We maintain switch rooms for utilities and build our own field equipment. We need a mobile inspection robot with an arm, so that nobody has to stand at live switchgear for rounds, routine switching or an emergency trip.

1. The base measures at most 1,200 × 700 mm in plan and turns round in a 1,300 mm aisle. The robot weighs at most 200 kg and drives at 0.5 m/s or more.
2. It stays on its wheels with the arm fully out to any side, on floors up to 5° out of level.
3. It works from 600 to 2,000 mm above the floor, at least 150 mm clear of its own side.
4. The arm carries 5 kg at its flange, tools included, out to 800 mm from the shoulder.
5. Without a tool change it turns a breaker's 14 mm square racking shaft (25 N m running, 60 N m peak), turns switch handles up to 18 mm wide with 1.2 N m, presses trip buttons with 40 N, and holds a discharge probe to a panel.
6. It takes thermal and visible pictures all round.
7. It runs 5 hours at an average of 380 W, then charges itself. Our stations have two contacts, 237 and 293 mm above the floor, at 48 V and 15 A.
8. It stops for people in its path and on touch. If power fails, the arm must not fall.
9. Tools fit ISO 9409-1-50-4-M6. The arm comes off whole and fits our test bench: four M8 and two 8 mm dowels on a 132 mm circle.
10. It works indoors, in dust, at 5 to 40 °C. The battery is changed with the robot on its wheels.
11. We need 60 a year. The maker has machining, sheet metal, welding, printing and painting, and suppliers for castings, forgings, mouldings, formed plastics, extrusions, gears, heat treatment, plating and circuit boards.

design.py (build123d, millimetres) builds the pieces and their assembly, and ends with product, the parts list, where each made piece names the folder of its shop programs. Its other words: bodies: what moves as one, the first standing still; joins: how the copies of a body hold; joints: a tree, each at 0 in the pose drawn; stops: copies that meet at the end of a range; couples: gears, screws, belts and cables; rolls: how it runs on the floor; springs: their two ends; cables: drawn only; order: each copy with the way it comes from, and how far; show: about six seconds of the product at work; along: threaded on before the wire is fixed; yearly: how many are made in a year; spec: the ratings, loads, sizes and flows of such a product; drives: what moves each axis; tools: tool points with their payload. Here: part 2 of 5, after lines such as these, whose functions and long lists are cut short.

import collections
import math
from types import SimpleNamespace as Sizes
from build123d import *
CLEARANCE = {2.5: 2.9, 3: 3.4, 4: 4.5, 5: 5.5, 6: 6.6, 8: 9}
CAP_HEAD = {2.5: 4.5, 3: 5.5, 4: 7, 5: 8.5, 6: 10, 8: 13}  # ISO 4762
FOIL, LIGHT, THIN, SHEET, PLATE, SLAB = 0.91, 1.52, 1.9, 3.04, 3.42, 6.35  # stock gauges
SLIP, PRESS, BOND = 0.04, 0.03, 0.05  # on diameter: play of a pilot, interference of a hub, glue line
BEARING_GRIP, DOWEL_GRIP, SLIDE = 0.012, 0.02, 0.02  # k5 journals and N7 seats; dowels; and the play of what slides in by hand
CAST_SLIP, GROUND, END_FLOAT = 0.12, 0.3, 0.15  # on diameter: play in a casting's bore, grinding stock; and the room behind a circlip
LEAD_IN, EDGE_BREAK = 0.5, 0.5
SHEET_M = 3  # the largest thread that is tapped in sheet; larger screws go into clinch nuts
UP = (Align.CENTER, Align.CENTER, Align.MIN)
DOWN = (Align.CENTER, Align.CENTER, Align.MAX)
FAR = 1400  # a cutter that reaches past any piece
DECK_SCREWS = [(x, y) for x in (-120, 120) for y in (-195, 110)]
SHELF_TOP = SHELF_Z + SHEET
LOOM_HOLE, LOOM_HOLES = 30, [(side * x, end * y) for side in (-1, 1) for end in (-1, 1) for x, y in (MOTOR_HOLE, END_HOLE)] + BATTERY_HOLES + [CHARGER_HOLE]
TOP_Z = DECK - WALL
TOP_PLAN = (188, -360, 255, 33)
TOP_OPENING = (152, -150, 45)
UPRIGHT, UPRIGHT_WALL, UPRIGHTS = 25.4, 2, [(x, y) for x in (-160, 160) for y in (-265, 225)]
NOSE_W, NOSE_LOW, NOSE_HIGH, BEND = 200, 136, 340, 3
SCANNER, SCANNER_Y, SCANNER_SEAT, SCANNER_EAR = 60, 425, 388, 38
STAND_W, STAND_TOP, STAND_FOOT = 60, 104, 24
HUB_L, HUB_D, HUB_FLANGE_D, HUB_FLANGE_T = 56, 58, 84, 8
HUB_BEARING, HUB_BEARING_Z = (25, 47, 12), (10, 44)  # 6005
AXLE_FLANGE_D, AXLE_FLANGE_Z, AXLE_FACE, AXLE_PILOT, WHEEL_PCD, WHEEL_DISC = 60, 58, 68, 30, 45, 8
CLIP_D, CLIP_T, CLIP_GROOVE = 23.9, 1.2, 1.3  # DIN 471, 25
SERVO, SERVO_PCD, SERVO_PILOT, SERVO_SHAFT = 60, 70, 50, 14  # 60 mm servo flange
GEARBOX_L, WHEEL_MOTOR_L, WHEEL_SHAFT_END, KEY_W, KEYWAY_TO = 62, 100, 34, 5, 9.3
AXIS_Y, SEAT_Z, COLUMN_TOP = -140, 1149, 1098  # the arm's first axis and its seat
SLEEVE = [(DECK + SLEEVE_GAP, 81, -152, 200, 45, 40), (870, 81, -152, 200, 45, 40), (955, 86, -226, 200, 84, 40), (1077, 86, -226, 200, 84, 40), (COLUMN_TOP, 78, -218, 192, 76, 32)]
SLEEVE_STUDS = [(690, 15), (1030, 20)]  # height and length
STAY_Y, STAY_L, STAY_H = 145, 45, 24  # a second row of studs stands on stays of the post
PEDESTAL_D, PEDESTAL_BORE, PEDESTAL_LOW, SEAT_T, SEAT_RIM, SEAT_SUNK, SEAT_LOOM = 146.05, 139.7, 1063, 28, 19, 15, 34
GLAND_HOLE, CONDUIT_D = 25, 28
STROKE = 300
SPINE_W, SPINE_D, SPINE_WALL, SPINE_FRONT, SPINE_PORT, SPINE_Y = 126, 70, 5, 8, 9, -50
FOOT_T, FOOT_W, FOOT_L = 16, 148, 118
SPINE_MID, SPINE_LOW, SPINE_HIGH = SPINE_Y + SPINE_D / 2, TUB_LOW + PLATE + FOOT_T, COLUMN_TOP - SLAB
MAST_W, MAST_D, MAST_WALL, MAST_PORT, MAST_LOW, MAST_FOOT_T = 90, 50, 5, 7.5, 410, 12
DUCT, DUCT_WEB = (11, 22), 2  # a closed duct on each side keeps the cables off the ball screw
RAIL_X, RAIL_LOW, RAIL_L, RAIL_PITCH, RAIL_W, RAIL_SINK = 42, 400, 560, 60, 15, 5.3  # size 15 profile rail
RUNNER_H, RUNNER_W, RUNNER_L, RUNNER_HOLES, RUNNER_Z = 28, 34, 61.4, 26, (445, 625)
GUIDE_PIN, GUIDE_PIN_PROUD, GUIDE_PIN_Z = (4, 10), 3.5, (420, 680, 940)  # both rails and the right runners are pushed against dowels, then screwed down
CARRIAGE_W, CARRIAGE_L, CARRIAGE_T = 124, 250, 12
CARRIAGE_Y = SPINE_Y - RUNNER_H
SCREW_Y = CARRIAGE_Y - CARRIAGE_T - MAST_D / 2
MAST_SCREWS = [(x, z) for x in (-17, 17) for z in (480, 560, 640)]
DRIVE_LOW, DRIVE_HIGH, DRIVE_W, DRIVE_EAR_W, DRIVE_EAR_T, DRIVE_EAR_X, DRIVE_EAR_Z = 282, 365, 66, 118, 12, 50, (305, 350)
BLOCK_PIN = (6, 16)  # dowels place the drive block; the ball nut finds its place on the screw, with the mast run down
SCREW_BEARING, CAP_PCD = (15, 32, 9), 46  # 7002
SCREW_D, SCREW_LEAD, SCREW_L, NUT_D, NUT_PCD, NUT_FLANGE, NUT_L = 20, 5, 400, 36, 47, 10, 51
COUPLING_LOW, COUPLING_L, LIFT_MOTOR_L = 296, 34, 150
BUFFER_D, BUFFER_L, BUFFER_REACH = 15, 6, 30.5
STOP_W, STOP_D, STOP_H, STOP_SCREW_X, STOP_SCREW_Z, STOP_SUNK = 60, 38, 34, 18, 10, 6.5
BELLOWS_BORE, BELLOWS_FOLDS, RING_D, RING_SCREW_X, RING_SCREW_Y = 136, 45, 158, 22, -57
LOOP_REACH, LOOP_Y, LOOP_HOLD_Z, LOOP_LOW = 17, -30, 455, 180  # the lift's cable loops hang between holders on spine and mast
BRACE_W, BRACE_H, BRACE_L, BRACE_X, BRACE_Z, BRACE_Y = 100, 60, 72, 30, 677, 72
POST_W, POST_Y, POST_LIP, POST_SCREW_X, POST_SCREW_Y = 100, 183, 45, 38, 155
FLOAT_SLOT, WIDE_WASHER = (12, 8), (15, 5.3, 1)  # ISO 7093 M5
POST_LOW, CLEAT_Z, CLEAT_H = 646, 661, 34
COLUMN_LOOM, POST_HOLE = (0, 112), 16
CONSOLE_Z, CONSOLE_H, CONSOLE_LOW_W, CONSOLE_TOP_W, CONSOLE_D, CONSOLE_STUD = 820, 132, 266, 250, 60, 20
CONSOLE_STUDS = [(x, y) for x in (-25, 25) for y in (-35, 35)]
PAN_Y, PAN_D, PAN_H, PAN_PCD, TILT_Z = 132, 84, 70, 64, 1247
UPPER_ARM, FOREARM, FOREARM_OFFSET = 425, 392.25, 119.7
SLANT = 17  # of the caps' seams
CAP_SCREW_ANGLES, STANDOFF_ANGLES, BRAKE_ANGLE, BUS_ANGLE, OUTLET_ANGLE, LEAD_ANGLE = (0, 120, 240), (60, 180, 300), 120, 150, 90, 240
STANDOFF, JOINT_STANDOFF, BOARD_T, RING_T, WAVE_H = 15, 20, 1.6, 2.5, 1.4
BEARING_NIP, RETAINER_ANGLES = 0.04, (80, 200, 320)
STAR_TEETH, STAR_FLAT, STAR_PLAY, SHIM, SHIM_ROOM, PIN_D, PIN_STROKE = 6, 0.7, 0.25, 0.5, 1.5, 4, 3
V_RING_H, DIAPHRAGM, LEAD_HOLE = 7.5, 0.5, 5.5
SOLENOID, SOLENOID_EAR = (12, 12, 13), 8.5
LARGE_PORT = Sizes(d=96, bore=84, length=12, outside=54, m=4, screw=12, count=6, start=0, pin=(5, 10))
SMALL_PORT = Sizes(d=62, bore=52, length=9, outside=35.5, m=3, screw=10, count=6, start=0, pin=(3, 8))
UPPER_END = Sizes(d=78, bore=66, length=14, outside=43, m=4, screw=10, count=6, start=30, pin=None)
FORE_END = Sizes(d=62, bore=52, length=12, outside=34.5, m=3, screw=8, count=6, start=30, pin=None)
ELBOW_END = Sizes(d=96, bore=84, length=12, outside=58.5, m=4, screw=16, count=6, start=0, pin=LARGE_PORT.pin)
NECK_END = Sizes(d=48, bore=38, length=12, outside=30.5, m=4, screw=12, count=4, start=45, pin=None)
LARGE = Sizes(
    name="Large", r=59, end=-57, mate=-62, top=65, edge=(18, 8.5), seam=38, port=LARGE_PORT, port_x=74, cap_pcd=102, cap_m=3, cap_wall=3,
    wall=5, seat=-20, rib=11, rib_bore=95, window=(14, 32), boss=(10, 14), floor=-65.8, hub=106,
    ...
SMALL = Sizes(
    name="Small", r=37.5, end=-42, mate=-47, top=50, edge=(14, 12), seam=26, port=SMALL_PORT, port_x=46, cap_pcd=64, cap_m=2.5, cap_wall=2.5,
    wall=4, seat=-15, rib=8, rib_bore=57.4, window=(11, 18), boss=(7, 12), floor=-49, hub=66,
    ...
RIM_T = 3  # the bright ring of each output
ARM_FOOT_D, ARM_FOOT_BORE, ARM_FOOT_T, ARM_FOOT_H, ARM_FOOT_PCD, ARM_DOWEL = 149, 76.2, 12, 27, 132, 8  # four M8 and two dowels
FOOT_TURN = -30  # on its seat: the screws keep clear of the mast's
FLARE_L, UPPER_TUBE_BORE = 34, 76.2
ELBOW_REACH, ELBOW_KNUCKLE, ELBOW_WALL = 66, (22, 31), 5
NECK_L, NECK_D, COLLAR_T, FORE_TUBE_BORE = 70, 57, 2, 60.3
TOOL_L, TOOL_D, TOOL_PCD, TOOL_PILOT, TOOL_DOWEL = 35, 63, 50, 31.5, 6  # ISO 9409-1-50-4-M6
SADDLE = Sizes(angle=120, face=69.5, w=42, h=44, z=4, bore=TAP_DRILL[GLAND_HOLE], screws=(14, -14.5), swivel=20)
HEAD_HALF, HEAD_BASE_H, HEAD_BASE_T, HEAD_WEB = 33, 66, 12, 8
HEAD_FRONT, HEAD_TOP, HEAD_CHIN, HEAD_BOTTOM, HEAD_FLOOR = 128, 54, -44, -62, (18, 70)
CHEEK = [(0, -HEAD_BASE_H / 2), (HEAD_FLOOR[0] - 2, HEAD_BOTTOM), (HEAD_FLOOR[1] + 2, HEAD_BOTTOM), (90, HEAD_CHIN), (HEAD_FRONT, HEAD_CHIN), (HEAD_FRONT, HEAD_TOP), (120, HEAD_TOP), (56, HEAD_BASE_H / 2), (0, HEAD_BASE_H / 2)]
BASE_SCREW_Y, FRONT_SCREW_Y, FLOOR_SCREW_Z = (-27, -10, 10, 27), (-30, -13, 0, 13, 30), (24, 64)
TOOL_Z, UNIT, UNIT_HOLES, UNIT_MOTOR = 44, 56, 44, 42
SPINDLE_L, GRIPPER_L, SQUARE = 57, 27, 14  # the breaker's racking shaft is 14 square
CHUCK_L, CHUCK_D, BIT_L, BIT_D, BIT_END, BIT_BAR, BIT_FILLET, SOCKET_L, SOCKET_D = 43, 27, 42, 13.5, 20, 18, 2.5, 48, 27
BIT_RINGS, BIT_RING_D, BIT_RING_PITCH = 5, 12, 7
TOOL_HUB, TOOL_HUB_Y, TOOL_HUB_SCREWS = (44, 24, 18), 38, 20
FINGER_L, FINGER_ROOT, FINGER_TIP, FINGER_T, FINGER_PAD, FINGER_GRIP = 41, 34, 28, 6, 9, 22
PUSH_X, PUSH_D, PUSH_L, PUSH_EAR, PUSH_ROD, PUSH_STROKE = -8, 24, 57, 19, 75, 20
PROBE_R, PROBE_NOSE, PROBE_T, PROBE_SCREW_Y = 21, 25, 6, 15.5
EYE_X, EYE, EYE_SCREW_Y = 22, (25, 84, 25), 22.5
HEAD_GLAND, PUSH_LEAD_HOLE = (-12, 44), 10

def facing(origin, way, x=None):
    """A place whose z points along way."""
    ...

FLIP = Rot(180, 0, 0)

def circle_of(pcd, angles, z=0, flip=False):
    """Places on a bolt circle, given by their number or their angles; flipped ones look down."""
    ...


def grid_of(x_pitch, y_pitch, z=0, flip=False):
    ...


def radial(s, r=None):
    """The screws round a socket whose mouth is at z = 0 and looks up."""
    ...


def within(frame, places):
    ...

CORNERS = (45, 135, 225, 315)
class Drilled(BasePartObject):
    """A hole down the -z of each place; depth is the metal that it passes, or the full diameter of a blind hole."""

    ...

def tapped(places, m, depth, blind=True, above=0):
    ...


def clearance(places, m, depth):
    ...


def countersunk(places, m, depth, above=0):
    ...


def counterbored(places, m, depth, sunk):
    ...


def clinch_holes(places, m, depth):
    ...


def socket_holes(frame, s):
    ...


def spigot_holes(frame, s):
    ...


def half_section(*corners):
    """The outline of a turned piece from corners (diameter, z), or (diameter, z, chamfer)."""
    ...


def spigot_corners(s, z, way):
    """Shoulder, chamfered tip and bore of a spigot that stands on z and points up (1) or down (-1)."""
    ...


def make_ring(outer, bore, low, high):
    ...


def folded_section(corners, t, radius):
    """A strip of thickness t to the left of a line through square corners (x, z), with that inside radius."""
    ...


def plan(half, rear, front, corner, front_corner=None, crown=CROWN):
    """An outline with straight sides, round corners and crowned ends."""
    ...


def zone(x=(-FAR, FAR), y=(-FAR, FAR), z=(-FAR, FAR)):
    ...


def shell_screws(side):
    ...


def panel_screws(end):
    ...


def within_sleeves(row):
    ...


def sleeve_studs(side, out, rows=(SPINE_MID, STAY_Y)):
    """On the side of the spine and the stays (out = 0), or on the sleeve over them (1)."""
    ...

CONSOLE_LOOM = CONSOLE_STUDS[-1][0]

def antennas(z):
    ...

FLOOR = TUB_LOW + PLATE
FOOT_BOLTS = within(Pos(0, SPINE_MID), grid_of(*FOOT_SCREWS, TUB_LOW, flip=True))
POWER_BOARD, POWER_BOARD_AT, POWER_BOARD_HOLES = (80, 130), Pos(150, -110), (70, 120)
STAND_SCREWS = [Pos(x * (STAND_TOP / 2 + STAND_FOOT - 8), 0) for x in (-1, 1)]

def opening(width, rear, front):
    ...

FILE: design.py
def make_square_tube(length):
    with BuildPart() as tube:
        with BuildSketch():
            RectangleRounded(UPRIGHT, UPRIGHT, 2 * UPRIGHT_WALL)
            RectangleRounded(UPRIGHT - 2 * UPRIGHT_WALL, UPRIGHT - 2 * UPRIGHT_WALL, UPRIGHT_WALL, mode=Mode.SUBTRACT)
        extrude(amount=length)
    return tube.part


def pair(x, y, z):
    return [Pos(-x, y, z), Pos(x, y, z)]


TOP_NUTS = pair(BRACE_X, BRACE_Y, TOP_Z) + pair(POST_SCREW_X, POST_SCREW_Y, TOP_Z)


def make_top_frame():
    with BuildPart() as frame:
        with BuildSketch(Plane.XY.offset(TOP_Z)):
            add(plan(*TOP_PLAN))
            opening(*TOP_OPENING)
            opening(190, -315, -190)
        extrude(amount=-SHEET)
        Drilled([Pos(*COLUMN_LOOM, TOP_Z)], LOOM_HOLE, SHEET)
        covers = [p.position for k in (-1, 1) for p in shell_screws(k) + panel_screws(k)]
        tapped([Pos(x, y, TOP_Z) for x, y, *_ in DECK_SCREWS + covers], SHEET_M, SHEET, blind=False)
        clinch_holes(TOP_NUTS, 5, SHEET)
        clearance(antennas(TOP_Z), 8, SHEET)
    return frame.part


STAND_LINE = [(-STAND_TOP / 2 - STAND_FOOT, SHELF_TOP), (-STAND_TOP / 2 + SHEET, SHELF_TOP), (-STAND_TOP / 2 + SHEET, SCANNER_SEAT - SHEET)]
STAND_LINE += [(-x, z) for x, z in STAND_LINE[::-1]]


def make_scanner_stand():
    with BuildPart() as stand:
        extrude(folded_section(STAND_LINE, SHEET, BEND), STAND_W / 2, both=True)
        clearance(within(Pos(0, 0, SHELF_TOP + SHEET), STAND_SCREWS), SHEET_M, SHEET)
        tapped(pair(SCANNER_EAR, 0, SCANNER_SEAT), SHEET_M, SHEET, blind=False)
    return stand.part


# ================================================================ wheel hubs
def make_hub():
    (_, outer, width), (near, far) = HUB_BEARING, HUB_BEARING_Z
    seat = outer - BEARING_GRIP
    with BuildPart() as hub:
        revolve(half_section(
            (SERVO_PILOT, 0, LEAD_IN), (HUB_FLANGE_D, 0, LEAD_IN), (HUB_FLANGE_D, HUB_FLANGE_T, LEAD_IN), (HUB_D, HUB_FLANGE_T), (HUB_D, HUB_L, LEAD_IN),
            (seat, HUB_L, LEAD_IN), (seat, far), (outer - 5, far), (outer - 5, near + width), (seat, near + width), (seat, 4, LEAD_IN), (SERVO_PILOT, 4)), Axis.Z)
        clearance(circle_of(SERVO_PCD, CORNERS, HUB_FLANGE_T), 5, HUB_FLANGE_T)
    return hub.part


AXLE_LOW, KEYWAY_END = 5, WHEEL_SHAFT_END + 2


def make_axle(stock=0):
    d, groove = HUB_BEARING[0] + BEARING_GRIP + stock, HUB_BEARING_Z[0] - END_FLOAT
    with BuildPart() as axle:
        revolve(half_section(
            (SERVO_SHAFT, AXLE_LOW, LEAD_IN), (d, AXLE_LOW, LEAD_IN + stock / 2), (d, groove - CLIP_GROOVE), (CLIP_D, groove - CLIP_GROOVE), (CLIP_D, groove), (d, groove), (d, HUB_L),
            (AXLE_PILOT, HUB_L), (AXLE_PILOT, AXLE_FLANGE_Z), (AXLE_FLANGE_D, AXLE_FLANGE_Z, LEAD_IN), (AXLE_FLANGE_D, AXLE_FACE, LEAD_IN), (AXLE_PILOT - SLIP, AXLE_FACE),
            (AXLE_PILOT - SLIP, AXLE_FACE + 4, LEAD_IN), (19, AXLE_FACE + 4, LEAD_IN), (19, KEYWAY_END), (SERVO_SHAFT, KEYWAY_END)), Axis.Z)
        add(zone((0, KEYWAY_TO), (-KEY_W / 2, KEY_W / 2), (0, KEYWAY_END)), mode=Mode.SUBTRACT)  # DIN 6885
        tapped(circle_of(WHEEL_PCD, 4, AXLE_FACE), 6, AXLE_FACE - AXLE_FLANGE_Z, blind=False)
    return axle.part


# ================================================================ lift but for the pedestal
def box_profile(width, depth, wall, port, front):
    """An extruded box with solid corners for the screws in its ends; its -y wall is thicker."""
    with BuildSketch() as room:
        with Locations((0, (front - wall) / 2)):
            Rectangle(width - 2 * wall, depth - wall - front)
        with GridLocations(width, depth, 2, 2):
            RectangleRounded(4 * port - 2, 4 * port - 2, 4, mode=Mode.SUBTRACT)
    with BuildSketch() as profile:
        RectangleRounded(width, depth, 2)
        add(room.sketch, mode=Mode.SUBTRACT)
    return profile.sketch


def spine_ports(z, flip=False):
    return within(Pos(0, SPINE_MID), grid_of(SPINE_W - 2 * SPINE_PORT, SPINE_D - 2 * SPINE_PORT, z, flip))


def mast_ports(z, flip=False):
    return within(Pos(0, SCREW_Y), grid_of(MAST_W - 2 * MAST_PORT, MAST_D - 2 * MAST_PORT, z, flip))


def rearward(points, y):
    return [facing((x, y, z), (0, -1, 0), (1, 0, 0)) for x, z in points]


def forward(points, y):
    return [facing((x, y, z), (0, 1, 0), (1, 0, 0)) for x, z in points]


RAIL_HOLES = [RAIL_LOW + 10 + RAIL_PITCH * k for k in range(RAIL_L // RAIL_PITCH + 1)]
RAIL_POINTS = [(x, z) for x in (-RAIL_X, RAIL_X) for z in RAIL_HOLES]
DRIVE_POINTS = [(x, z) for x in (-DRIVE_EAR_X, DRIVE_EAR_X) for z in DRIVE_EAR_Z]
RAIL_PINS = [(side * (RAIL_X - (RAIL_W + GUIDE_PIN[0]) / 2), z) for side in (-1, 1) for z in GUIDE_PIN_Z]
RUNNER_PINS = [(RAIL_X - (RUNNER_W + GUIDE_PIN[0]) / 2, z) for z in RUNNER_Z]
BLOCK_PINS = [(x, sum(DRIVE_EAR_Z) / 2) for x in (-DRIVE_EAR_X, DRIVE_EAR_X)]
# A stop block's z runs away from the carriage, from the face that carries its buffer
STOP_BLOCKS = [Pos(0, SPINE_Y, MAST_LOW - BUFFER_L) * Rot(0, 180, 0), Pos(0, SPINE_Y, MAST_LOW + CARRIAGE_L + STROKE + BUFFER_L)]
STOP_POINTS, BUFFER_AT = [(x, STOP_SCREW_Z) for x in (-STOP_SCREW_X, STOP_SCREW_X)], Pos(0, -BUFFER_REACH, 0) * FLIP
RING_Z = STOP_BLOCKS[1].position.Z + STOP_H
LOOP_HOLDERS = {name: [facing((side * half, y, LOOP_HOLD_Z), (side, 0, 0), (0, 0, 1)) for side in (-1, 1)] for name, half, y in (("base", SPINE_W / 2, LOOP_Y), ("mast", MAST_W / 2, SCREW_Y))}
BRACE_POINTS = [(-BRACE_X, BRACE_Z), (BRACE_X, BRACE_Z)]
RUNNER_POINTS = [(x + i * RUNNER_HOLES / 2, z + k * RUNNER_HOLES / 2) for x in (-RAIL_X, RAIL_X) for z in RUNNER_Z for i in (-1, 1) for k in (-1, 1)]
SPINE_SKIM = 0.5  # milled off the rails' face


def spine_profile(skim=0):
    return Pos(0, SPINE_MID - skim / 2) * box_profile(SPINE_W, SPINE_D + skim, SPINE_WALL, SPINE_PORT, SPINE_FRONT + skim)


def make_spine():
    with BuildPart() as spine:
        extrude(Pos(0, 0, SPINE_LOW) * spine_profile(SPINE_SKIM), SPINE_HIGH - SPINE_LOW)
        add(zone(y=(-FAR, SPINE_Y)), mode=Mode.SUBTRACT)
        tapped(rearward(RAIL_POINTS, SPINE_Y), 4, SPINE_FRONT, blind=False)
        tapped([block * p for block in STOP_BLOCKS for p in rearward(STOP_POINTS, 0)], 6, SPINE_FRONT, blind=False)
        tapped(rearward(DRIVE_POINTS, SPINE_Y), 6, 10)
        Drilled(rearward(RAIL_PINS, SPINE_Y), GUIDE_PIN[0] - DOWEL_GRIP, SPINE_FRONT, ream=True)
        Drilled(rearward(BLOCK_PINS, SPINE_Y), BLOCK_PIN[0] - DOWEL_GRIP, BLOCK_PIN[1] / 2, blind=True, ream=True)
        tapped(forward(BRACE_POINTS, SPINE_Y + SPINE_D), 5, SPINE_WALL, blind=False)
        tapped(sleeve_studs(-1, 0, [SPINE_MID]) + sleeve_studs(1, 0, [SPINE_MID]) + LOOP_HOLDERS["base"], 4, SPINE_WALL, blind=False)
        tapped(spine_ports(SPINE_HIGH) + spine_ports(SPINE_LOW, flip=True), 8, 22)
    return spine.part


def make_stop_block():
    with BuildPart() as block:
        Box(STOP_W, STOP_D, STOP_H, align=(Align.CENTER, Align.MAX, Align.MIN))
        counterbored(rearward(STOP_POINTS, -STOP_D), 6, STOP_D, STOP_SUNK)
        tapped([BUFFER_AT], 4, 11.5)
        tapped(pair(RING_SCREW_X, RING_SCREW_Y - SPINE_Y, STOP_H), 4, 8.5)
    return block.part


def make_bellows_ring():
    with BuildPart() as ring:
        with BuildSketch(Plane.XY.offset(RING_Z)):
            with Locations((0, SPINE_Y - 1)):
                RectangleRounded(STOP_W + 20, STOP_D, 4, align=(Align.CENTER, Align.MAX))
            with Locations((0, AXIS_Y)):
                Circle(RING_D / 2)
                Circle(BELLOWS_BORE / 2, mode=Mode.SUBTRACT)
        extrude(amount=SHEET)
        clearance(pair(RING_SCREW_X, RING_SCREW_Y, RING_Z + SHEET), 4, SHEET)
    return ring.part


def make_column_foot():
    with BuildPart() as foot:
        with BuildSketch(Plane.XY.offset(FLOOR)):
            with Locations((0, SPINE_MID)):
                RectangleRounded(FOOT_W, FOOT_L, 8)
        extrude(amount=FOOT_T)
        counterbored(spine_ports(FLOOR, flip=True), 8, FOOT_T, 9)
        tapped(within(Pos(0, 0, PLATE), FOOT_BOLTS), 8, FOOT_T, blind=False)
    return foot.part


MAST_HIGH, MAST_REAR, MAST_FRONT = SEAT_Z - SEAT_T, SCREW_Y - MAST_D / 2, SCREW_Y + MAST_D / 2
DUCT_X, DUCT_IN, DUCT_OUT = MAST_W / 2 - MAST_WALL - DUCT[0] / 2, 520, 1030


def mast_profile():
    with BuildSketch() as profile:
        RectangleRounded(MAST_W, MAST_D, 2)
        RectangleRounded(2 * (DUCT_X - DUCT_WEB) - DUCT[0], MAST_D - 2 * MAST_WALL, 3, mode=Mode.SUBTRACT)
        with GridLocations(2 * DUCT_X, 0, 2, 1):
            RectangleRounded(*DUCT, 2, mode=Mode.SUBTRACT)
    return Pos(0, SCREW_Y) * profile.sketch


def make_mast():
    with BuildPart() as mast:
        extrude(Pos(0, 0, MAST_LOW) * mast_profile(), MAST_HIGH - MAST_LOW)
        Drilled(rearward(MAST_SCREWS, MAST_REAR), 12, MAST_WALL)  # for the key
        clearance(forward(MAST_SCREWS, MAST_FRONT), 6, MAST_WALL)
        for z, depth in ((DUCT_IN, MAST_WALL + 1), (DUCT_OUT, MAST_WALL + DUCT[0] + DUCT_WEB)):  # into the ducts; and on through their webs, above the screw's end
            Drilled([facing((side * MAST_W / 2, SCREW_Y, z), (side, 0, 0)) for side in (-1, 1)], 20, depth, sink=22)
        tapped(LOOP_HOLDERS["mast"], 4, MAST_WALL, blind=False)
        tapped(mast_ports(MAST_HIGH) + mast_ports(MAST_LOW, flip=True), 6, 16)
    return mast.part


def make_carriage():
    with BuildPart() as carriage:
        with BuildSketch(Plane.XZ.offset(-CARRIAGE_Y)):
            with Locations((0, MAST_LOW + CARRIAGE_L / 2)):
                RectangleRounded(CARRIAGE_W, CARRIAGE_L, 4)
        extrude(amount=CARRIAGE_T)
        counterbored(rearward(RUNNER_POINTS, MAST_FRONT), 4, CARRIAGE_T, 4.5)
        tapped(rearward(MAST_SCREWS, MAST_FRONT), 6, CARRIAGE_T, blind=False)
        Drilled(rearward(RUNNER_PINS, MAST_FRONT), GUIDE_PIN[0] - DOWEL_GRIP, CARRIAGE_T, ream=True)
    return carriage.part


NUT_SEAT = MAST_LOW - MAST_FOOT_T
ON_SCREW = Pos(0, SCREW_Y)


def make_mast_foot():
    with BuildPart() as foot:
        with BuildSketch(Plane(ON_SCREW).offset(NUT_SEAT)):
            RectangleRounded(MAST_W, MAST_D, 2)
            Circle(NUT_D / 2 + 0.25, mode=Mode.SUBTRACT)
        extrude(amount=MAST_FOOT_T)
        counterbored(mast_ports(NUT_SEAT, flip=True), 6, MAST_FOOT_T, 6.5)
        tapped(within(ON_SCREW, circle_of(NUT_PCD, CORNERS, NUT_SEAT, flip=True)), 6, MAST_FOOT_T, blind=False)
    return foot.part


THRUST_LOW, COUPLING_ROOM = DRIVE_HIGH - 2 * SCREW_BEARING[2], DRIVE_LOW + 60
THRUST_SEAT = SCREW_BEARING[1] - BEARING_GRIP
COUPLING_SCREWS_Z = (COUPLING_LOW + 6, COUPLING_LOW + COUPLING_L - 6)


def make_drive_block():
    with BuildPart() as block:
        with BuildSketch(Plane.XY.offset(DRIVE_LOW)) as outline:
            with Locations((0, SPINE_Y)):
                Rectangle(DRIVE_EAR_W, DRIVE_EAR_T, align=(Align.CENTER, Align.MAX))
                Rectangle(DRIVE_W, SPINE_Y - SCREW_Y + DRIVE_W / 2 - 1, align=(Align.CENTER, Align.MAX))
            fillet(outline.vertices().group_by(Axis.Y)[0], 4)
        extrude(amount=DRIVE_HIGH - DRIVE_LOW)
        fillet(block.edges().filter_by(Axis.Z).group_by(Axis.Y)[2].sort_by(Axis.X)[1:3], 10)
        bore = half_section((0, DRIVE_LOW), (SERVO_PILOT + 1, DRIVE_LOW), (SERVO_PILOT, DRIVE_LOW + LEAD_IN), (SERVO_PILOT, COUPLING_ROOM), (28, COUPLING_ROOM), (28, THRUST_LOW),
                            (THRUST_SEAT, THRUST_LOW), (THRUST_SEAT, DRIVE_HIGH - LEAD_IN), (SCREW_BEARING[1] + 1, DRIVE_HIGH), (0, DRIVE_HIGH))
        revolve(ON_SCREW * bore, Axis((0, SCREW_Y, 0), (0, 0, 1)), mode=Mode.SUBTRACT)
        tapped(within(ON_SCREW, circle_of(SERVO_PCD, CORNERS, DRIVE_LOW, flip=True)), 5, 12)
        tapped(within(ON_SCREW, circle_of(CAP_PCD, 4, DRIVE_HIGH)), 4, 10)
        clearance(forward(DRIVE_POINTS, SPINE_Y), 6, DRIVE_EAR_T)
        Drilled(forward(BLOCK_PINS, SPINE_Y), BLOCK_PIN[0] + SLIDE, DRIVE_EAR_T, ream=True)
        Drilled([facing((DRIVE_W / 2, SCREW_Y - 9, z), (1, 0, 0)) for z in COUPLING_SCREWS_Z], 8, 14)  # for the coupling's key
    return block.part


def make_bearing_cap():
    with BuildPart() as cap:
        Cylinder(CAP_PCD / 2 + 7, SHEET, align=UP)
        Drilled([Pos(0, 0, SHEET)], 27, SHEET)
        clearance(circle_of(CAP_PCD, 4, SHEET), 4, SHEET)
    return cap.part


ALONG_Y = Rot(0, 0, 90)  # from a bent piece to the robot
BRACE_LINE = [(SPINE_Y + SPINE_D, TOP_Z + BRACE_H), (SPINE_Y + SPINE_D, TOP_Z), (SPINE_Y + SPINE_D + BRACE_L, TOP_Z)]
POST_LINE = [(POST_Y, POST_LOW), (POST_Y, SPINE_HIGH), (POST_Y - POST_LIP, SPINE_HIGH)]
CLEAT_LINE = [(POST_Y - POST_LIP, TOP_Z), (POST_Y - SHEET, TOP_Z), (POST_Y - SHEET, TOP_Z + CLEAT_H)]
BRACE_SLOTS = forward(BRACE_POINTS, SPINE_Y + SPINE_D + SHEET) + pair(BRACE_X, BRACE_Y, TOP_Z + SHEET)
CLEAT_SLOTS, POST_SLOTS = pair(POST_SCREW_X, POST_SCREW_Y, TOP_Z + SHEET), forward([(-POST_SCREW_X, CLEAT_Z), (POST_SCREW_X, CLEAT_Z)], POST_Y)
CONSOLE_POINTS = [(x, CONSOLE_Z + y) for x, y in CONSOLE_STUDS]


def float_slots(places):
    """The slots of a bent piece, each long along the y of its place."""
    with BuildSketch() as slot:
        SlotOverall(*FLOAT_SLOT, rotation=90)
    return [place * slot.face() for place in within(ALONG_Y.inverse(), places)]


def make_brace():
    with BuildPart() as brace:
        extrude(folded_section(BRACE_LINE, SHEET, BEND), BRACE_W / 2, both=True)
        extrude(float_slots(BRACE_SLOTS), -SHEET, mode=Mode.SUBTRACT)
    return brace.part


def make_post_cleat():
    with BuildPart() as cleat:
        extrude(folded_section(CLEAT_LINE, SHEET, BEND), POST_W / 2, both=True)
        extrude(float_slots(CLEAT_SLOTS), -SHEET, mode=Mode.SUBTRACT)
        clinch_holes(within(ALONG_Y.inverse() * Pos(0, -SHEET), POST_SLOTS), 5, SHEET)
    return cleat.part


def make_post():
    with BuildPart() as post:
        extrude(folded_section(POST_LINE, SHEET, BEND), POST_W / 2, both=True)
        extrude(float_slots(POST_SLOTS), -SHEET, mode=Mode.SUBTRACT)
        clearance(within(ALONG_Y.inverse(), pair(POST_SCREW_X, POST_SCREW_Y, SPINE_HIGH)), 5, SHEET)
        clinch_holes(within(ALONG_Y.inverse(), forward(CONSOLE_POINTS, POST_Y)), 5, SHEET)
        Drilled(within(ALONG_Y.inverse(), forward([(-CONSOLE_LOOM, CONSOLE_Z), (CONSOLE_LOOM, CONSOLE_Z)], POST_Y)), POST_HOLE, SHEET)
    return post.part


STAYS = [Pos(0, POST_Y - SHEET, z) * Rot(-90, 0, 0) for z, _ in SLEEVE_STUDS]
STAY_LINE = [(SPINE_W / 2, -STAY_L), (SPINE_W / 2, 0), (-SPINE_W / 2, 0), (-SPINE_W / 2, -STAY_L)]
STAY_NUTS = [facing((side * (SPINE_W / 2 - SHEET), 0, STAY_Y - POST_Y + SHEET), (-side, 0, 0)) for side in (-1, 1)]


def make_sleeve_stay():
    with BuildPart() as stay:
        extrude(folded_section(STAY_LINE, SHEET, BEND), STAY_H / 2, both=True)
        clinch_holes(STAY_NUTS, 4, SHEET)
    return stay.part


PAN_SCREWS = within(Pos(0, PAN_Y), circle_of(PAN_PCD, CORNERS, SPINE_HIGH, flip=True))


def make_column_top():
    with BuildPart() as top:
        with BuildSketch(Plane.XY.offset(SPINE_HIGH)):
            add(within_sleeves(SLEEVE[-1]))
            with Locations((0, AXIS_Y)):
                Circle(PEDESTAL_D / 2 + 1.5, mode=Mode.SUBTRACT)
                Rectangle(200, 200, align=(Align.CENTER, Align.MAX), mode=Mode.SUBTRACT)
                Rectangle(200, 50, mode=Mode.SUBTRACT)
        extrude(amount=SLAB)
        chamfer(top.edges().group_by(Axis.Z)[-1], EDGE_BREAK)
        countersunk(spine_ports(COLUMN_TOP), 8, SLAB)
        tapped(pair(POST_SCREW_X, POST_SCREW_Y, COLUMN_TOP), 5, SLAB, blind=False)
        countersunk(PAN_SCREWS, 5, SLAB)
        Drilled([Pos(*COLUMN_LOOM, COLUMN_TOP)], 20, SLAB)
    return top.part


SEAT = Pos(0, AXIS_Y, SEAT_Z)
PEDESTAL_END = Sizes(d=PEDESTAL_BORE - 0.4, length=SEAT_T - SEAT_RIM, outside=PEDESTAL_D / 2, m=3, screw=10, count=4, start=0, pin=None)
PEDESTAL_TOP = SEAT * Pos(0, 0, -SEAT_RIM)
FOOT_DOWELS, ON_SEAT = (0, 180), Rot(0, 0, FOOT_TURN)


def make_pedestal():
    with BuildPart() as pedestal:
        add(make_ring(PEDESTAL_D, PEDESTAL_BORE, PEDESTAL_LOW - SEAT_Z + SEAT_RIM, 0))
        socket_holes(Pos(), PEDESTAL_END)
    return pedestal.part


def make_arm_seat():
    with BuildPart() as seat:
        Cylinder(ARM_FOOT_D / 2, SEAT_RIM, align=DOWN)
        chamfer(seat.edges().filter_by(GeomType.CIRCLE), EDGE_BREAK)
        Cylinder(PEDESTAL_END.d / 2, SEAT_T, align=DOWN)
        chamfer(seat.edges().sort_by(Axis.Z)[0], LEAD_IN)
        with Locations((0, SCREW_Y - AXIS_Y)):
            Cylinder(SEAT_LOOM / 2, SEAT_T, align=DOWN, mode=Mode.SUBTRACT)
        counterbored(within(SEAT.inverse(), mast_ports(SEAT_Z)), 6, SEAT_T, SEAT_SUNK)
        tapped(within(ON_SEAT, circle_of(ARM_FOOT_PCD, CORNERS)), 8, 15)
        Drilled(within(ON_SEAT, circle_of(ARM_FOOT_PCD, FOOT_DOWELS)), ARM_DOWEL - DOWEL_GRIP, 8, blind=True, ream=True)
        tapped(within(Pos(0, 0, -SEAT_RIM), radial(PEDESTAL_END, PEDESTAL_END.d / 2)), 3, 8)
    return seat.part


# ================================================================ arm joints, in two sizes
def port_of(j):
    return facing((j.port_x, 0, 0), (1, 0, 0), (0, 1, 0))


def seam_of(j):
    return Plane(Pos(0, 0, j.seam) * Rot(0, -SLANT, 0))


def cap_screws(j):
    """Where the cap's screws cross its slanted seam."""
    return [Pos(p.position.X, p.position.Y, j.seam + p.position.X * math.tan(math.radians(SLANT))) for p in circle_of(j.cap_pcd, CAP_SCREW_ANGLES)]


def barrel(j, wall=0, low=None):
    """The outside of a housing and its cap, or the room one wall inside."""
    r, top, low = j.r - wall, j.top - wall, low or j.end
    wide, high = j.edge[0] - wall, j.edge[1] - wall
    with BuildPart() as body:
        with BuildSketch(Plane.XZ):
            with BuildLine():
                Polyline((r - wide, top), (0, top), (0, low), (r, low), (r, top - high))
                Spline((r, top - high), (r - 0.293 * wide, top - 0.293 * high), (r - wide, top), tangents=((0, 1), (-1, 0)))
            make_face()
        revolve(axis=Axis.Z)
    return body.part


def housing_room(j, stock=0, past=0):
    """What the sand core leaves hollow; the bores keep that much stock, and the core runs so far past the three mouths."""
    r, bore = j.r - j.wall, j.gear_d - 2 * stock
    with BuildPart() as pocket:
        with Locations(port_of(j) * Pos(0, 0, past)):
            Cylinder(j.port.d / 2 - 2, j.port_x + past, align=DOWN)
        Cylinder(j.r, 4 * j.r, mode=Mode.SUBTRACT)
    with BuildPart() as room:
        revolve(half_section((0, j.end - past), (bore, j.end - past), (bore, j.seat - stock), (j.rib_bore, j.seat - stock), (j.rib_bore, j.seat + j.rib),
                             (2 * r, j.seat + j.rib + 2), (2 * r, j.top + past), (0, j.top + past)), Axis.Z)
        with Locations(*[p * Pos(0, 0, -j.boss[1]) for p in cap_screws(j)]):
            Cylinder(j.boss[0] / 2, j.top + past, align=UP, mode=Mode.SUBTRACT)
        with Locations(facing((j.r + 1, 0, j.window[0]), (1, 0, 0))):
            Cylinder(j.window[1] / 2, j.r / 2, align=DOWN)  # cable way to the port
        add(pocket.part)
    return room.part


def housing_outside(j, stock=0):
    with BuildPart() as outside:
        with Locations((0, 0, j.end - stock)):
            Cylinder(j.r, 4 * j.r, align=UP)
        with Locations(port_of(j) * Pos(0, 0, stock)):
            Cylinder(j.port.outside, j.port_x + stock, align=DOWN)
        split(bisect_by=seam_of(j).offset(stock), keep=Keep.BOTTOM)
    return outside.part


SADDLE_AT = Rot(0, 0, SADDLE.angle)


def saddle_bore(r):
    return facing((r, 0, SADDLE.z), (1, 0, 0), (0, 0, 1))


def saddle_screws(r):
    return [facing((r, side * SADDLE.screws[0], SADDLE.screws[1]), (1, 0, 0)) for side in (-1, 1)]


def make_conduit_saddle():
    with BuildPart() as saddle:
        with BuildSketch() as outline:
            Rectangle(SADDLE.face, SADDLE.w, align=(Align.MIN, Align.CENTER))
            fillet(outline.vertices().group_by(Axis.X)[-1], 2)
            Circle(LARGE.r, mode=Mode.SUBTRACT)
        extrude(amount=SADDLE.h / 2, both=True)
        tapped([saddle_bore(SADDLE.face)], GLAND_HOLE, SADDLE.face - LARGE.r + 2, blind=False)
        countersunk(saddle_screws(SADDLE.face), 4, SADDLE.face - LARGE.r + 3)
    return saddle.part


def make_housing(j, outlet=False):
    with BuildPart() as housing:
        add(housing_outside(j))
        add(housing_room(j), mode=Mode.SUBTRACT)
        add(socket_room(j.port).moved(port_of(j)), mode=Mode.SUBTRACT)
        revolve(half_section((0, j.end), (j.gear_d + 2 * LEAD_IN, j.end), (j.gear_d, j.end + LEAD_IN), (0, j.end + LEAD_IN)), Axis.Z, mode=Mode.SUBTRACT)
        socket_holes(port_of(j), j.port)
        tapped(circle_of(j.gear_pcd, gear_angles(j), j.seat, flip=True), j.m, j.rib + 2, blind=False)
        tapped(cap_screws(j), j.cap_m, j.boss[1] - 5, above=1)
        if outlet:
            Drilled([SADDLE_AT * saddle_bore(j.r)], SADDLE.bore, j.wall + 3)
            tapped(within(SADDLE_AT, saddle_screws(j.r)), 4, 13.5, blind=False)
    return housing.part


def gear_angles(j):
    return [360 * (k + 0.5) / j.count for k in range(j.count)]


def socket_room(s):
    with BuildPart() as room:
        revolve(half_section((0, 0), (s.d + 2 * LEAD_IN, 0), (s.d, -LEAD_IN), (s.d, -s.length - 0.5), (0, -s.length - 0.5)), Axis.Z)
    return room.part


def make_cap(j):
    head = CAP_HEAD[j.cap_m] + 0.5
    with BuildPart() as cap:
        add(barrel(j))
        with BuildPart(mode=Mode.SUBTRACT):
            add(barrel(j, j.cap_wall, j.end - 1))
            with Locations(*cap_screws(j)):
                Cylinder(head / 2 + 1.5, 2 * j.top, mode=Mode.SUBTRACT)
        split(bisect_by=seam_of(j), keep=Keep.TOP)
        Drilled(within(Pos(0, 0, j.top), cap_screws(j)), CLEARANCE[j.cap_m] + 0.2, j.top + 2, counterbore=(head, j.top - cap_grip(j)))
    return cap.part


def cap_grip(j):
    return j.cap_m + 0.5


def wave_z(j):
    """The floor of the front bearing's seat. That bearing's outer ring floats on a wave washer, so the output slides on and off."""
    return j.gear_face - j.bearing[2] - WAVE_H

def output_screws(j, z):
    return within(Rot(0, 0, j.out_start), circle_of(j.out_pcd, j.count, z, flip=True))


def make_output(j):
    _, outer, width = j.bearing
    rim, lip = j.mate + RIM_T, j.gear_face + 3
    with BuildPart() as output:
        revolve(half_section(
            *spigot_corners(j.port, j.mate, -1), (j.port.bore, j.floor), (j.tube[0] + BOND, j.floor), (j.tube[0] + BOND, wave_z(j)),
            (outer + SLIDE, wave_z(j)), (outer + SLIDE, j.gear_face, 0.3), (j.out_d + SLIP, j.gear_face), (j.out_d + SLIP, lip, LEAD_IN),
            (j.out_d + 6, lip), (j.out_d + 6, j.gear_face), (j.hub, j.gear_face, LEAD_IN), (j.hub, rim), (2 * j.r, rim, 0.3), (2 * j.r, j.mate, 0.3)), Axis.Z)
        clearance(output_screws(j, j.floor), j.m, j.gear_face - j.floor)
        spigot_holes(Pos(0, 0, j.mate), j.port)
    return output.part


def bearing_z(j):
    return j.carrier_top + BEARING_NIP - j.bearing[2]


def retainer_top(j):
    return j.carrier_top + j.retainer


def retainer_screws(j, z):
    return circle_of(j.bearing[1] + 9, RETAINER_ANGLES, z)


def solenoid_of(j):
    """On the retainer, with its x pointing away from the axis."""
    return Rot(0, 0, BRAKE_ANGLE) * Pos(j.star[0] / 2 + 1.5 + SOLENOID[0] / 2, 0, retainer_top(j))


SOLENOID_SCREWS = [Pos(0, y, 0) for y in (-SOLENOID_EAR, SOLENOID_EAR)]


def grease_disc_d(j):
    return j.stator + 7


def carrier_taps(j, z):
    """For the retainer, the board's pillars and the solenoid."""
    return retainer_screws(j, z) + circle_of(j.board[2], STANDOFF_ANGLES, z) + within(Pos(0, 0, z - retainer_top(j)) * solenoid_of(j), SOLENOID_SCREWS)


def make_carrier(j):
    low, outer, under = j.seat - j.carrier_t, j.bearing[1], j.carrier_top - j.web
    coil_room = j.stator - 3
    with BuildPart() as carrier:
        revolve(half_section(
            (j.stator + BOND, low + FOIL, LEAD_IN), (grease_disc_d(j) + 0.3, low + FOIL), (grease_disc_d(j) + 0.3, low), (j.gear_d - CAST_SLIP, low, 0.3), (j.gear_d - CAST_SLIP, j.seat, LEAD_IN), (j.carrier_d, j.seat), (j.carrier_d, j.carrier_top, LEAD_IN),
            (outer - BEARING_GRIP, j.carrier_top, 0.3), (outer - BEARING_GRIP, bearing_z(j)), (outer - 3, bearing_z(j)), (outer - 3, under), (coil_room, under), (coil_room, j.stack[1]), (j.stator + BOND, j.stack[1])), Axis.Z)
        clearance(circle_of(j.gear_pcd, gear_angles(j), j.seat), j.m, j.carrier_t)
        tapped(carrier_taps(j, j.carrier_top), 2.5, j.web, blind=False)
        Drilled(circle_of(2 * j.lead_r, [LEAD_ANGLE], j.carrier_top), LEAD_HOLE, j.web)
    return carrier.part


def make_retainer(j):
    with BuildPart() as retainer:
        Cylinder(j.board[0] / 2, j.retainer, align=UP)
        Drilled([Pos(0, 0, j.retainer)], j.bearing[1] - 3, j.retainer)
        clearance(carrier_taps(j, j.retainer), 2.5, j.retainer)
        Drilled(circle_of(2 * j.lead_r, [LEAD_ANGLE], j.retainer), LEAD_HOLE + 0.5, j.retainer)
    return retainer.part


def make_grease_disc(j):
    """The wall between reducer and motor, held by the flexspline's brim in the carrier's recess; a V-ring on the rotor shaft runs on it."""
    with BuildPart() as disc:
        Cylinder(grease_disc_d(j) / 2, FOIL, align=UP)
        Drilled([Pos(0, 0, FOIL)], j.waist + 1, FOIL)
    return disc.part


def star_z(j):
    return retainer_top(j) + SOLENOID[2] / 2 - j.star[2] / 2 + 0.3


def hub_z(j):
    """Where the shaft's flat begins: the shims stand clear of that shoulder."""
    return star_z(j) - LIGHT - SHIM_ROOM


def clip_z(j):
    return star_z(j) + j.star[2] + LIGHT


def shaft_top(j):
    return clip_z(j) + j.clip[1] + 0.3 + RING_T


def shaft_seats(j):
    """Diameter, from and to of the seats of front bearing, wave generator and tail bearing."""
    journal = j.bearing[0] + BEARING_GRIP
    return (journal, j.gear_face - j.bearing[2], j.gear_face), (j.cam_d + PRESS, j.gear_face, j.cam[1]), (journal, bearing_z(j), hub_z(j))


def rotor_shaft_blank(j, stock=0):
    (journal, low), (cam, _), _ = [(d + stock, start) for d, start, _ in shaft_seats(j)]
    rotor, hub, collar, tail, top = j.rotor - BOND, j.hub_d - BOND, j.stack[0] - 2, j.bearing[0] + 2.6, shaft_top(j)
    groove_d, groove_top, (bush_d, bush_l) = j.clip[0], clip_z(j) + j.clip[1], j.bush  # DIN 471
    with BuildPart() as shaft:
        revolve(half_section(
            (j.bore, low, 0.3), (journal, low, LEAD_IN + stock / 2), (journal, j.gear_face), (cam, j.gear_face, 0.3 + stock / 2), (cam, j.cam[1]), (j.waist, j.cam[1]), (j.waist, collar - 2),
            (j.rotor + 4, collar - 2), (j.rotor + 4, collar), (rotor, collar), (rotor, j.stack[1] + 2, LEAD_IN), (tail, j.stack[1] + 2), (tail, bearing_z(j)), (journal, bearing_z(j)),
            (journal, hub_z(j), 0.2 + stock / 2), (hub, hub_z(j)), (hub, groove_top - j.clip[2]), (groove_d, groove_top - j.clip[2]), (groove_d, groove_top), (hub, groove_top),
            (hub, top, LEAD_IN), (bush_d, top, 0.3), (bush_d, top - bush_l), (j.bore, top - bush_l)), Axis.Z)
    return shaft.part


def star_flat(j):
    return j.hub_d / 2 - STAR_FLAT


def make_rotor_shaft(j):
    with BuildPart() as shaft:
        add(rotor_shaft_blank(j))
        add(zone(x=(star_flat(j), FAR), z=(hub_z(j), FAR)), mode=Mode.SUBTRACT)  # drives the friction washers
    return shaft.part


def make_star(j):
    tip, root, t = j.star
    with BuildPart() as star:
        with BuildSketch():
            Circle(root / 2)
            with PolarLocations(0, STAR_TEETH, start_angle=180 / STAR_TEETH):
                Rectangle(tip / 2, tip / 7, align=(Align.MIN, Align.CENTER))
            Circle(tip / 2, mode=Mode.INTERSECT)
            Circle((j.hub_d - BOND + STAR_PLAY) / 2, mode=Mode.SUBTRACT)
        extrude(amount=t)
    return star.part


def make_friction_washer(j):
    with BuildPart() as washer:
        with BuildSketch():
            Circle(j.star[1] / 2)
            with BuildSketch(mode=Mode.SUBTRACT):
                Circle((j.hub_d - BOND + STAR_PLAY) / 2)
                split(bisect_by=Plane.YZ.offset(star_flat(j) + STAR_PLAY / 2), keep=Keep.BOTTOM)
        extrude(amount=LIGHT)
    return washer.part


def tube_top(j):
    return shaft_top(j) + 1 + RING_T


def make_cable_tube(j):
    outer, bore = j.tube
    with BuildPart() as tube:
        revolve(half_section((bore, j.floor - 1.5, LEAD_IN), (outer + 8, j.floor - 1.5), (outer + 8, j.floor), (outer, j.floor), (outer, tube_top(j), 0.3), (bore, tube_top(j), 0.3)), Axis.Z)
    return tube.part


def board_z(j):
    return retainer_top(j) + JOINT_STANDOFF


def make_joint_board(j):
    """Its x points to the motor's leads and the read head."""
    d, bore, pcd = j.board
    with BuildPart() as board:
        Cylinder(d / 2, BOARD_T, align=UP)
        Drilled([Pos(0, 0, BOARD_T)], bore, BOARD_T)
        Drilled(circle_of(pcd, STANDOFF_ANGLES, BOARD_T), 2.7, BOARD_T)
        Drilled([Pos(j.lead_r, k * j.leads[0], BOARD_T) for k in (-1, 0, 1)], j.leads[1], BOARD_T)
    return board.part


def make_power_board():
    with BuildPart() as board:
        Box(*POWER_BOARD, BOARD_T, align=UP)
        Drilled(grid_of(*POWER_BOARD_HOLES, BOARD_T), 3.2, BOARD_T)
    return board.part


# ================================================================ arm links
def socket_corners(s, z, way=1):
    """Floor, bore and chamfered mouth of a socket that opens at z, upward (1) or downward (-1)."""
    return (s.d, z - way * (s.length + 0.5)), (s.d, z, LEAD_IN), (2 * s.outside, z, 0.3)


def make_arm_foot():
    s = LARGE_PORT
    with BuildPart() as foot:
        revolve(half_section((ARM_FOOT_BORE, 0, LEAD_IN), (ARM_FOOT_BORE, ARM_FOOT_H - s.length - 0.5), *socket_corners(s, ARM_FOOT_H), (2 * s.outside, ARM_FOOT_T), (ARM_FOOT_D, ARM_FOOT_T, 1), (ARM_FOOT_D, 0, LEAD_IN)), Axis.Z)
        clearance(circle_of(ARM_FOOT_PCD, CORNERS, ARM_FOOT_T), 8, ARM_FOOT_T)
        Drilled(circle_of(ARM_FOOT_PCD, FOOT_DOWELS, ARM_FOOT_T), ARM_DOWEL + 0.02, ARM_FOOT_T, ream=True)
        socket_holes(Pos(0, 0, ARM_FOOT_H), s)
    return foot.part


def make_flare():
    """From a large port, at z = 0, to the upper arm's tube."""
    port, tube = LARGE_PORT, UPPER_END
    with BuildPart() as flare:
        revolve(half_section(
            *spigot_corners(port, 0, -1)[::-1], (2 * port.outside, 0, 0.3), (2 * port.outside, 4), (2 * tube.outside, FLARE_L - 4), (2 * tube.outside, FLARE_L, 0.3),
            *spigot_corners(tube, FLARE_L, 1), (tube.bore, FLARE_L - 6), (port.bore, 4)), Axis.Z)
        spigot_holes(Pos(), port)
        spigot_holes(Pos(0, 0, FLARE_L) * FLIP, tube)
    return flare.part


UPPER_TUBE_L = UPPER_ARM - 2 * (LARGE.port_x + FLARE_L)
FORE_TUBE_L = FOREARM - ELBOW_REACH - NECK_L - COLLAR_T - SMALL.port_x


def make_arm_tube(s, bore, length):
    with BuildPart() as tube:
        revolve(half_section((bore, length - s.length - 0.5), *socket_corners(s, length), *socket_corners(s, 0, -1)[::-1], (bore, s.length + 0.5)), Axis.Z)
        socket_holes(Pos(0, 0, length), s)
        socket_holes(FLIP, s)
    return tube.part


NECK_OF_ELBOW = facing((ELBOW_REACH, 0, -FOREARM_OFFSET - LARGE.mate), (1, 0, 0), (0, 1, 0))


def elbow_body(wall=0):
    """A large and a small ball with their tangent cone, behind the elbow's ring."""
    big, small = LARGE.r - 1 - wall, ELBOW_KNUCKLE[1] - wall
    centre = Vector(0, 0, -ELBOW_END.length)
    way = Vector(ELBOW_KNUCKLE[0], 0, NECK_OF_ELBOW.position.Z) - centre
    lean = math.asin((big - small) / way.length)
    touch = lambda r, z: (r * math.cos(lean), z + r * math.sin(lean))
    with BuildPart() as body:
        with BuildSketch(Plane.XZ):
            with BuildLine():
                TangentArc((0, -big), touch(big, 0), tangent=(1, 0))
                Line(touch(big, 0), touch(small, way.length))
                TangentArc((0, way.length + small), touch(small, way.length), tangent=(1, 0))
                Line((0, -big), (0, way.length + small))
            make_face()
        revolve(axis=Axis.Z)
    return body.part.moved(facing(centre, way, (0, 1, 0))) & zone(z=(-FAR, centre.Z + 1 - wall / 2))


def elbow_outside(stock=0):
    with BuildPart() as outside:
        add(elbow_body())
        with Locations((0, 0, stock)):
            Cylinder(ELBOW_END.outside, ELBOW_END.length + stock, align=DOWN)
        with Locations(NECK_OF_ELBOW * Pos(0, 0, stock)):
            Cylinder(NECK_END.outside, ELBOW_REACH - ELBOW_KNUCKLE[0] + stock, align=DOWN)
    return outside.part


def elbow_room(past=0):
    with BuildPart() as room:
        add(elbow_body(ELBOW_WALL))
        with Locations((0, 0, past)):
            Cylinder(ELBOW_END.d / 2 - 2, ELBOW_END.length + 4 + past, align=DOWN)
        with Locations(NECK_OF_ELBOW * Pos(0, 0, past)):
            Cylinder(NECK_END.d / 2 - 2, ELBOW_REACH - ELBOW_KNUCKLE[0] + past, align=DOWN)
    return room.part


def make_elbow():
    with BuildPart() as elbow:
        add(elbow_outside())
        add(elbow_room(), mode=Mode.SUBTRACT)
        add([socket_room(ELBOW_END), socket_room(NECK_END).moved(NECK_OF_ELBOW)], mode=Mode.SUBTRACT)
        socket_holes(Pos(), ELBOW_END)
        socket_holes(NECK_OF_ELBOW, NECK_END)
    return elbow.part


def make_neck():
    with BuildPart() as neck:
        revolve(half_section(
            *spigot_corners(NECK_END, 0, -1)[::-1], (NECK_D, 0, 0.3), (NECK_D, 20), (2 * FORE_END.outside, 36), (2 * FORE_END.outside, NECK_L, 0.3),
            *spigot_corners(FORE_END, NECK_L, 1), (FORE_END.bore, NECK_L - 30), (NECK_END.bore, 8)), Axis.Z)
        spigot_holes(Pos(), NECK_END)
        spigot_holes(Pos(0, 0, NECK_L) * FLIP, FORE_END)
    return neck.part


def make_collar():
    """From the forearm's tube, at z = 0, to a small port."""
    d = 2 * SMALL_PORT.outside
    with BuildPart() as collar:
        revolve(half_section(*spigot_corners(FORE_END, 0, -1)[::-1], (d, 0, 0.3), (d, COLLAR_T, 0.3), *spigot_corners(SMALL_PORT, COLLAR_T, 1)), Axis.Z)
        spigot_holes(Pos(), FORE_END)
        spigot_holes(Pos(0, 0, COLLAR_T) * FLIP, SMALL_PORT)
    return collar.part


TOOL_FACE = Pos(0, 0, -TOOL_L) * FLIP


def make_tool_flange():
    s = SMALL_PORT
    with BuildPart() as flange:
        revolve(half_section((TOOL_PILOT, -TOOL_L, LEAD_IN), (TOOL_PILOT, -s.length - 0.5), *socket_corners(s, 0), (2 * s.outside, 6.5 - TOOL_L, 1), (TOOL_D, 6.5 - TOOL_L), (TOOL_D, -TOOL_L, LEAD_IN)), Axis.Z)
        tapped(within(TOOL_FACE, circle_of(TOOL_PCD, 4)), 6, 13)
        Drilled(within(TOOL_FACE, circle_of(TOOL_PCD, [45])), TOOL_DOWEL - DOWEL_GRIP, 7, blind=True, ream=True)
        socket_holes(Pos(), s)
    return flange.part


# ================================================================ tool head
def across(points, x):
    """Places at (z, y) on the head's side x, looking outward."""
    return [facing((x, y, z), (math.copysign(1, x), 0, 0), (0, 0, 1)) for z, y in points]


BASE_POINTS = [(HEAD_BASE_T / 2, y) for y in BASE_SCREW_Y]
FRONT_POINTS = [(HEAD_FRONT - HEAD_WEB / 2, y) for y in FRONT_SCREW_Y]
FLOOR_POINTS = [(z, HEAD_BOTTOM + HEAD_WEB / 2) for z in FLOOR_SCREW_Z]


def edge_holes(points):
    tapped(across(points, -HEAD_HALF) + across(points, HEAD_HALF), 4, 7)


def make_head_base():
    with BuildPart() as base:
        Box(2 * HEAD_HALF, HEAD_BASE_H, HEAD_BASE_T, align=UP)
        revolve(half_section((0, 0), (TOOL_PILOT - SLIP, 0), (TOOL_PILOT - SLIP, -4, LEAD_IN), (0, -4)), Axis.Z)
        clearance(circle_of(TOOL_PCD, 4, HEAD_BASE_T), 6, HEAD_BASE_T)
        Drilled(circle_of(TOOL_PCD, [45], HEAD_BASE_T), TOOL_DOWEL + 0.02, HEAD_BASE_T, ream=True)
        edge_holes(BASE_POINTS)
    return base.part


def cheek_of(side):
    """A cheek lies with its x along the head's z and its z along the head's -x."""
    return facing((side * HEAD_HALF + SLAB * (side > 0), 0, 0), (-1, 0, 0), (0, 0, 1))


def make_cheek():
    with BuildPart() as cheek:
        with BuildSketch() as outline:
            Polygon(*CHEEK, align=None)
            fillet(outline.vertices(), 3)
        extrude(amount=SLAB)
        Drilled([Pos(TOOL_Z, 0, SLAB)], UNIT_MOTOR + 0.5, SLAB)
        tapped(within(Pos(TOOL_Z, 0), grid_of(UNIT_HOLES, UNIT_HOLES, SLAB)), 4, SLAB, blind=False)
        clearance([Pos(z, y, SLAB) for z, y in BASE_POINTS + FRONT_POINTS + FLOOR_POINTS], 4, SLAB)
    return cheek.part


PUSH_SCREWS = [Pos(0, y, 0) for y in (-PUSH_EAR, PUSH_EAR)]
EYE_SCREWS = [Pos(EYE_X, y, HEAD_FRONT - HEAD_WEB) * FLIP for y in (-EYE_SCREW_Y, EYE_SCREW_Y)]


HUB_AT = Pos(PUSH_X, TOOL_HUB_Y, HEAD_FRONT - HEAD_WEB) * FLIP
HUB_TAPS = [p * FLIP for p in pair(TOOL_HUB_SCREWS / 2, 0, 0)]
HUB_SCREWS = within(Pos(0, 0, HEAD_WEB) * HUB_AT, HUB_TAPS)


def make_head_front():
    with BuildPart() as front:
        add(zone((-HEAD_HALF, HEAD_HALF), (HEAD_CHIN, HEAD_TOP), (HEAD_FRONT - HEAD_WEB, HEAD_FRONT)))
        tapped(within(Pos(PUSH_X, 0, HEAD_FRONT), PUSH_SCREWS), 3, HEAD_WEB, blind=False)
        Drilled([Pos(PUSH_X, 0, HEAD_FRONT)], PUSH_LEAD_HOLE, HEAD_WEB)
        clearance(EYE_SCREWS + HUB_SCREWS, 3, HEAD_WEB)
        edge_holes(FRONT_POINTS)
    return front.part


HEAD_GLAND_AT = facing((HEAD_GLAND[0], HEAD_BOTTOM, HEAD_GLAND[1]), (0, -1, 0), (1, 0, 0))


def make_head_floor():
    with BuildPart() as floor:
        add(zone((-HEAD_HALF, HEAD_HALF), (HEAD_BOTTOM, HEAD_BOTTOM + HEAD_WEB), HEAD_FLOOR))
        with Locations(HEAD_GLAND_AT):
            Cylinder(GLAND_HOLE / 2 + 0.2, HEAD_WEB, align=DOWN, mode=Mode.SUBTRACT)
        edge_holes(FLOOR_POINTS)
    return floor.part


def set_screws(d, heights):
    return [facing((0, d / 2, z), (0, 1, 0)) for z in heights]


CHUCK_SCREWS, SOCKET_SCREWS = set_screws(CHUCK_D - 2, (11, CHUCK_L - 13)), set_screws(SOCKET_D, (BIT_END / 2,))
SQUARE_HOLE, SOCKET_HOLE, DIMPLE = SQUARE + 0.1, SQUARE + 0.4, 1.5  # the socket goes on a shaft that stands a degree askew


def dimples(*heights):
    """Where the set screws enter a square end."""
    Drilled(set_screws(SQUARE, heights), 5.3, DIMPLE + 0.1, blind=True)


def make_chuck():
    with BuildPart() as chuck:
        revolve(half_section((SQUARE, 0), (CHUCK_D - 2, 0, LEAD_IN), (CHUCK_D - 2, 17), (CHUCK_D, 17, 0.3), (CHUCK_D, 22), (CHUCK_D - 2, 22), (CHUCK_D - 2, CHUCK_L - 7),
                             (CHUCK_D, CHUCK_L - 7), (CHUCK_D, CHUCK_L, 1), (SQUARE, CHUCK_L)), Axis.Z)
        Box(SQUARE_HOLE, SQUARE_HOLE, CHUCK_L, align=UP, mode=Mode.SUBTRACT)
        tapped(CHUCK_SCREWS, 5, 6, blind=False)
    return chuck.part


BIT_RING_Z = [BIT_L / 2 + BIT_RING_PITCH * (k - (BIT_RINGS - 1) / 2) for k in range(BIT_RINGS)]


def plain_bit():
    """The drive shaft: round between its two square ends."""
    with BuildPart() as bit:
        revolve(half_section((0, -BIT_END), (BIT_BAR, -BIT_END, LEAD_IN), (BIT_BAR, BIT_L + BIT_END, LEAD_IN), (0, BIT_L + BIT_END)), Axis.Z)
        with BuildSketch(Plane.XZ):
            with Locations((BIT_D / 2 + BIT_FILLET, BIT_L / 2)):
                SlotOverall(BIT_L - 4, 2 * BIT_FILLET, rotation=90)
        revolve(axis=Axis.Z, mode=Mode.SUBTRACT)
        Box(SQUARE, SQUARE, 4 * BIT_L, mode=Mode.INTERSECT)
        dimples(CHUCK_SCREWS[1].position.Z - CHUCK_L, BIT_L + SOCKET_SCREWS[0].position.Z)
    return bit.part


def make_bit():
    with BuildPart() as bit:
        add(plain_bit())
        with Locations(*[(0, 0, z) for z in BIT_RING_Z]):
            Torus(BIT_RING_D / 2 + BIT_FILLET, BIT_FILLET, mode=Mode.SUBTRACT)
    return bit.part


def make_socket():
    with BuildPart() as socket:
        revolve(half_section((SQUARE, 0), (SOCKET_D, 0, 1.5), (SOCKET_D, SOCKET_L, 1), (SQUARE + 8, SOCKET_L), (SQUARE, SOCKET_L - 4)), Axis.Z)
        Box(SOCKET_HOLE, SOCKET_HOLE, SOCKET_L, align=UP, mode=Mode.SUBTRACT)
        tapped(SOCKET_SCREWS, 5, 7, blind=False)
    return socket.part


FINGER_SCREWS = [Pos(8, y, -FINGER_T) * FLIP for y in (-6, 6)]


def make_finger():
    """Along x, with its pad rising from the face that lies on the jaw."""
    with BuildPart() as finger:
        with BuildSketch():
            Polygon((0, -FINGER_ROOT / 2), (FINGER_L, -FINGER_TIP / 2), (FINGER_L, FINGER_TIP / 2), (0, FINGER_ROOT / 2), align=None)
        extrude(amount=FINGER_PAD)
        extrude(finger.faces().sort_by(Axis.Z)[0], FINGER_T)
        add(zone((-1, FINGER_L - FINGER_GRIP), z=(0, FAR)), mode=Mode.SUBTRACT)
        clearance(FINGER_SCREWS, 3, FINGER_T)
    return finger.part


PROBE_SCREWS = [Pos(0, y, 0) * FLIP for y in (-PROBE_SCREW_Y / 2, PROBE_SCREW_Y / 2)]


def make_probe_plate():
    with BuildPart() as plate:
        with BuildSketch():
            Circle(PROBE_R)
            with Locations((-PROBE_NOSE, 0)):
                Circle(5)
            Polygon(*[(x + r * math.cos(a), r * math.sin(a) * way) for a in [math.pi - math.acos((PROBE_R - 5) / PROBE_NOSE)] for x, r, way in ((0, PROBE_R, 1), (-PROBE_NOSE, 5, 1), (-PROBE_NOSE, 5, -1), (0, PROBE_R, -1))], align=None)
        extrude(amount=PROBE_T)
        counterbored([Pos(0, 0, PROBE_T)], 3, PROBE_T, 3.2)
        clearance(PROBE_SCREWS, 2.5, PROBE_T)
    return plate.part


# ================================================================ bought parts: standard ones
def shank(m, length):
    return (0, -length), (m, -length, 0.12 * m)
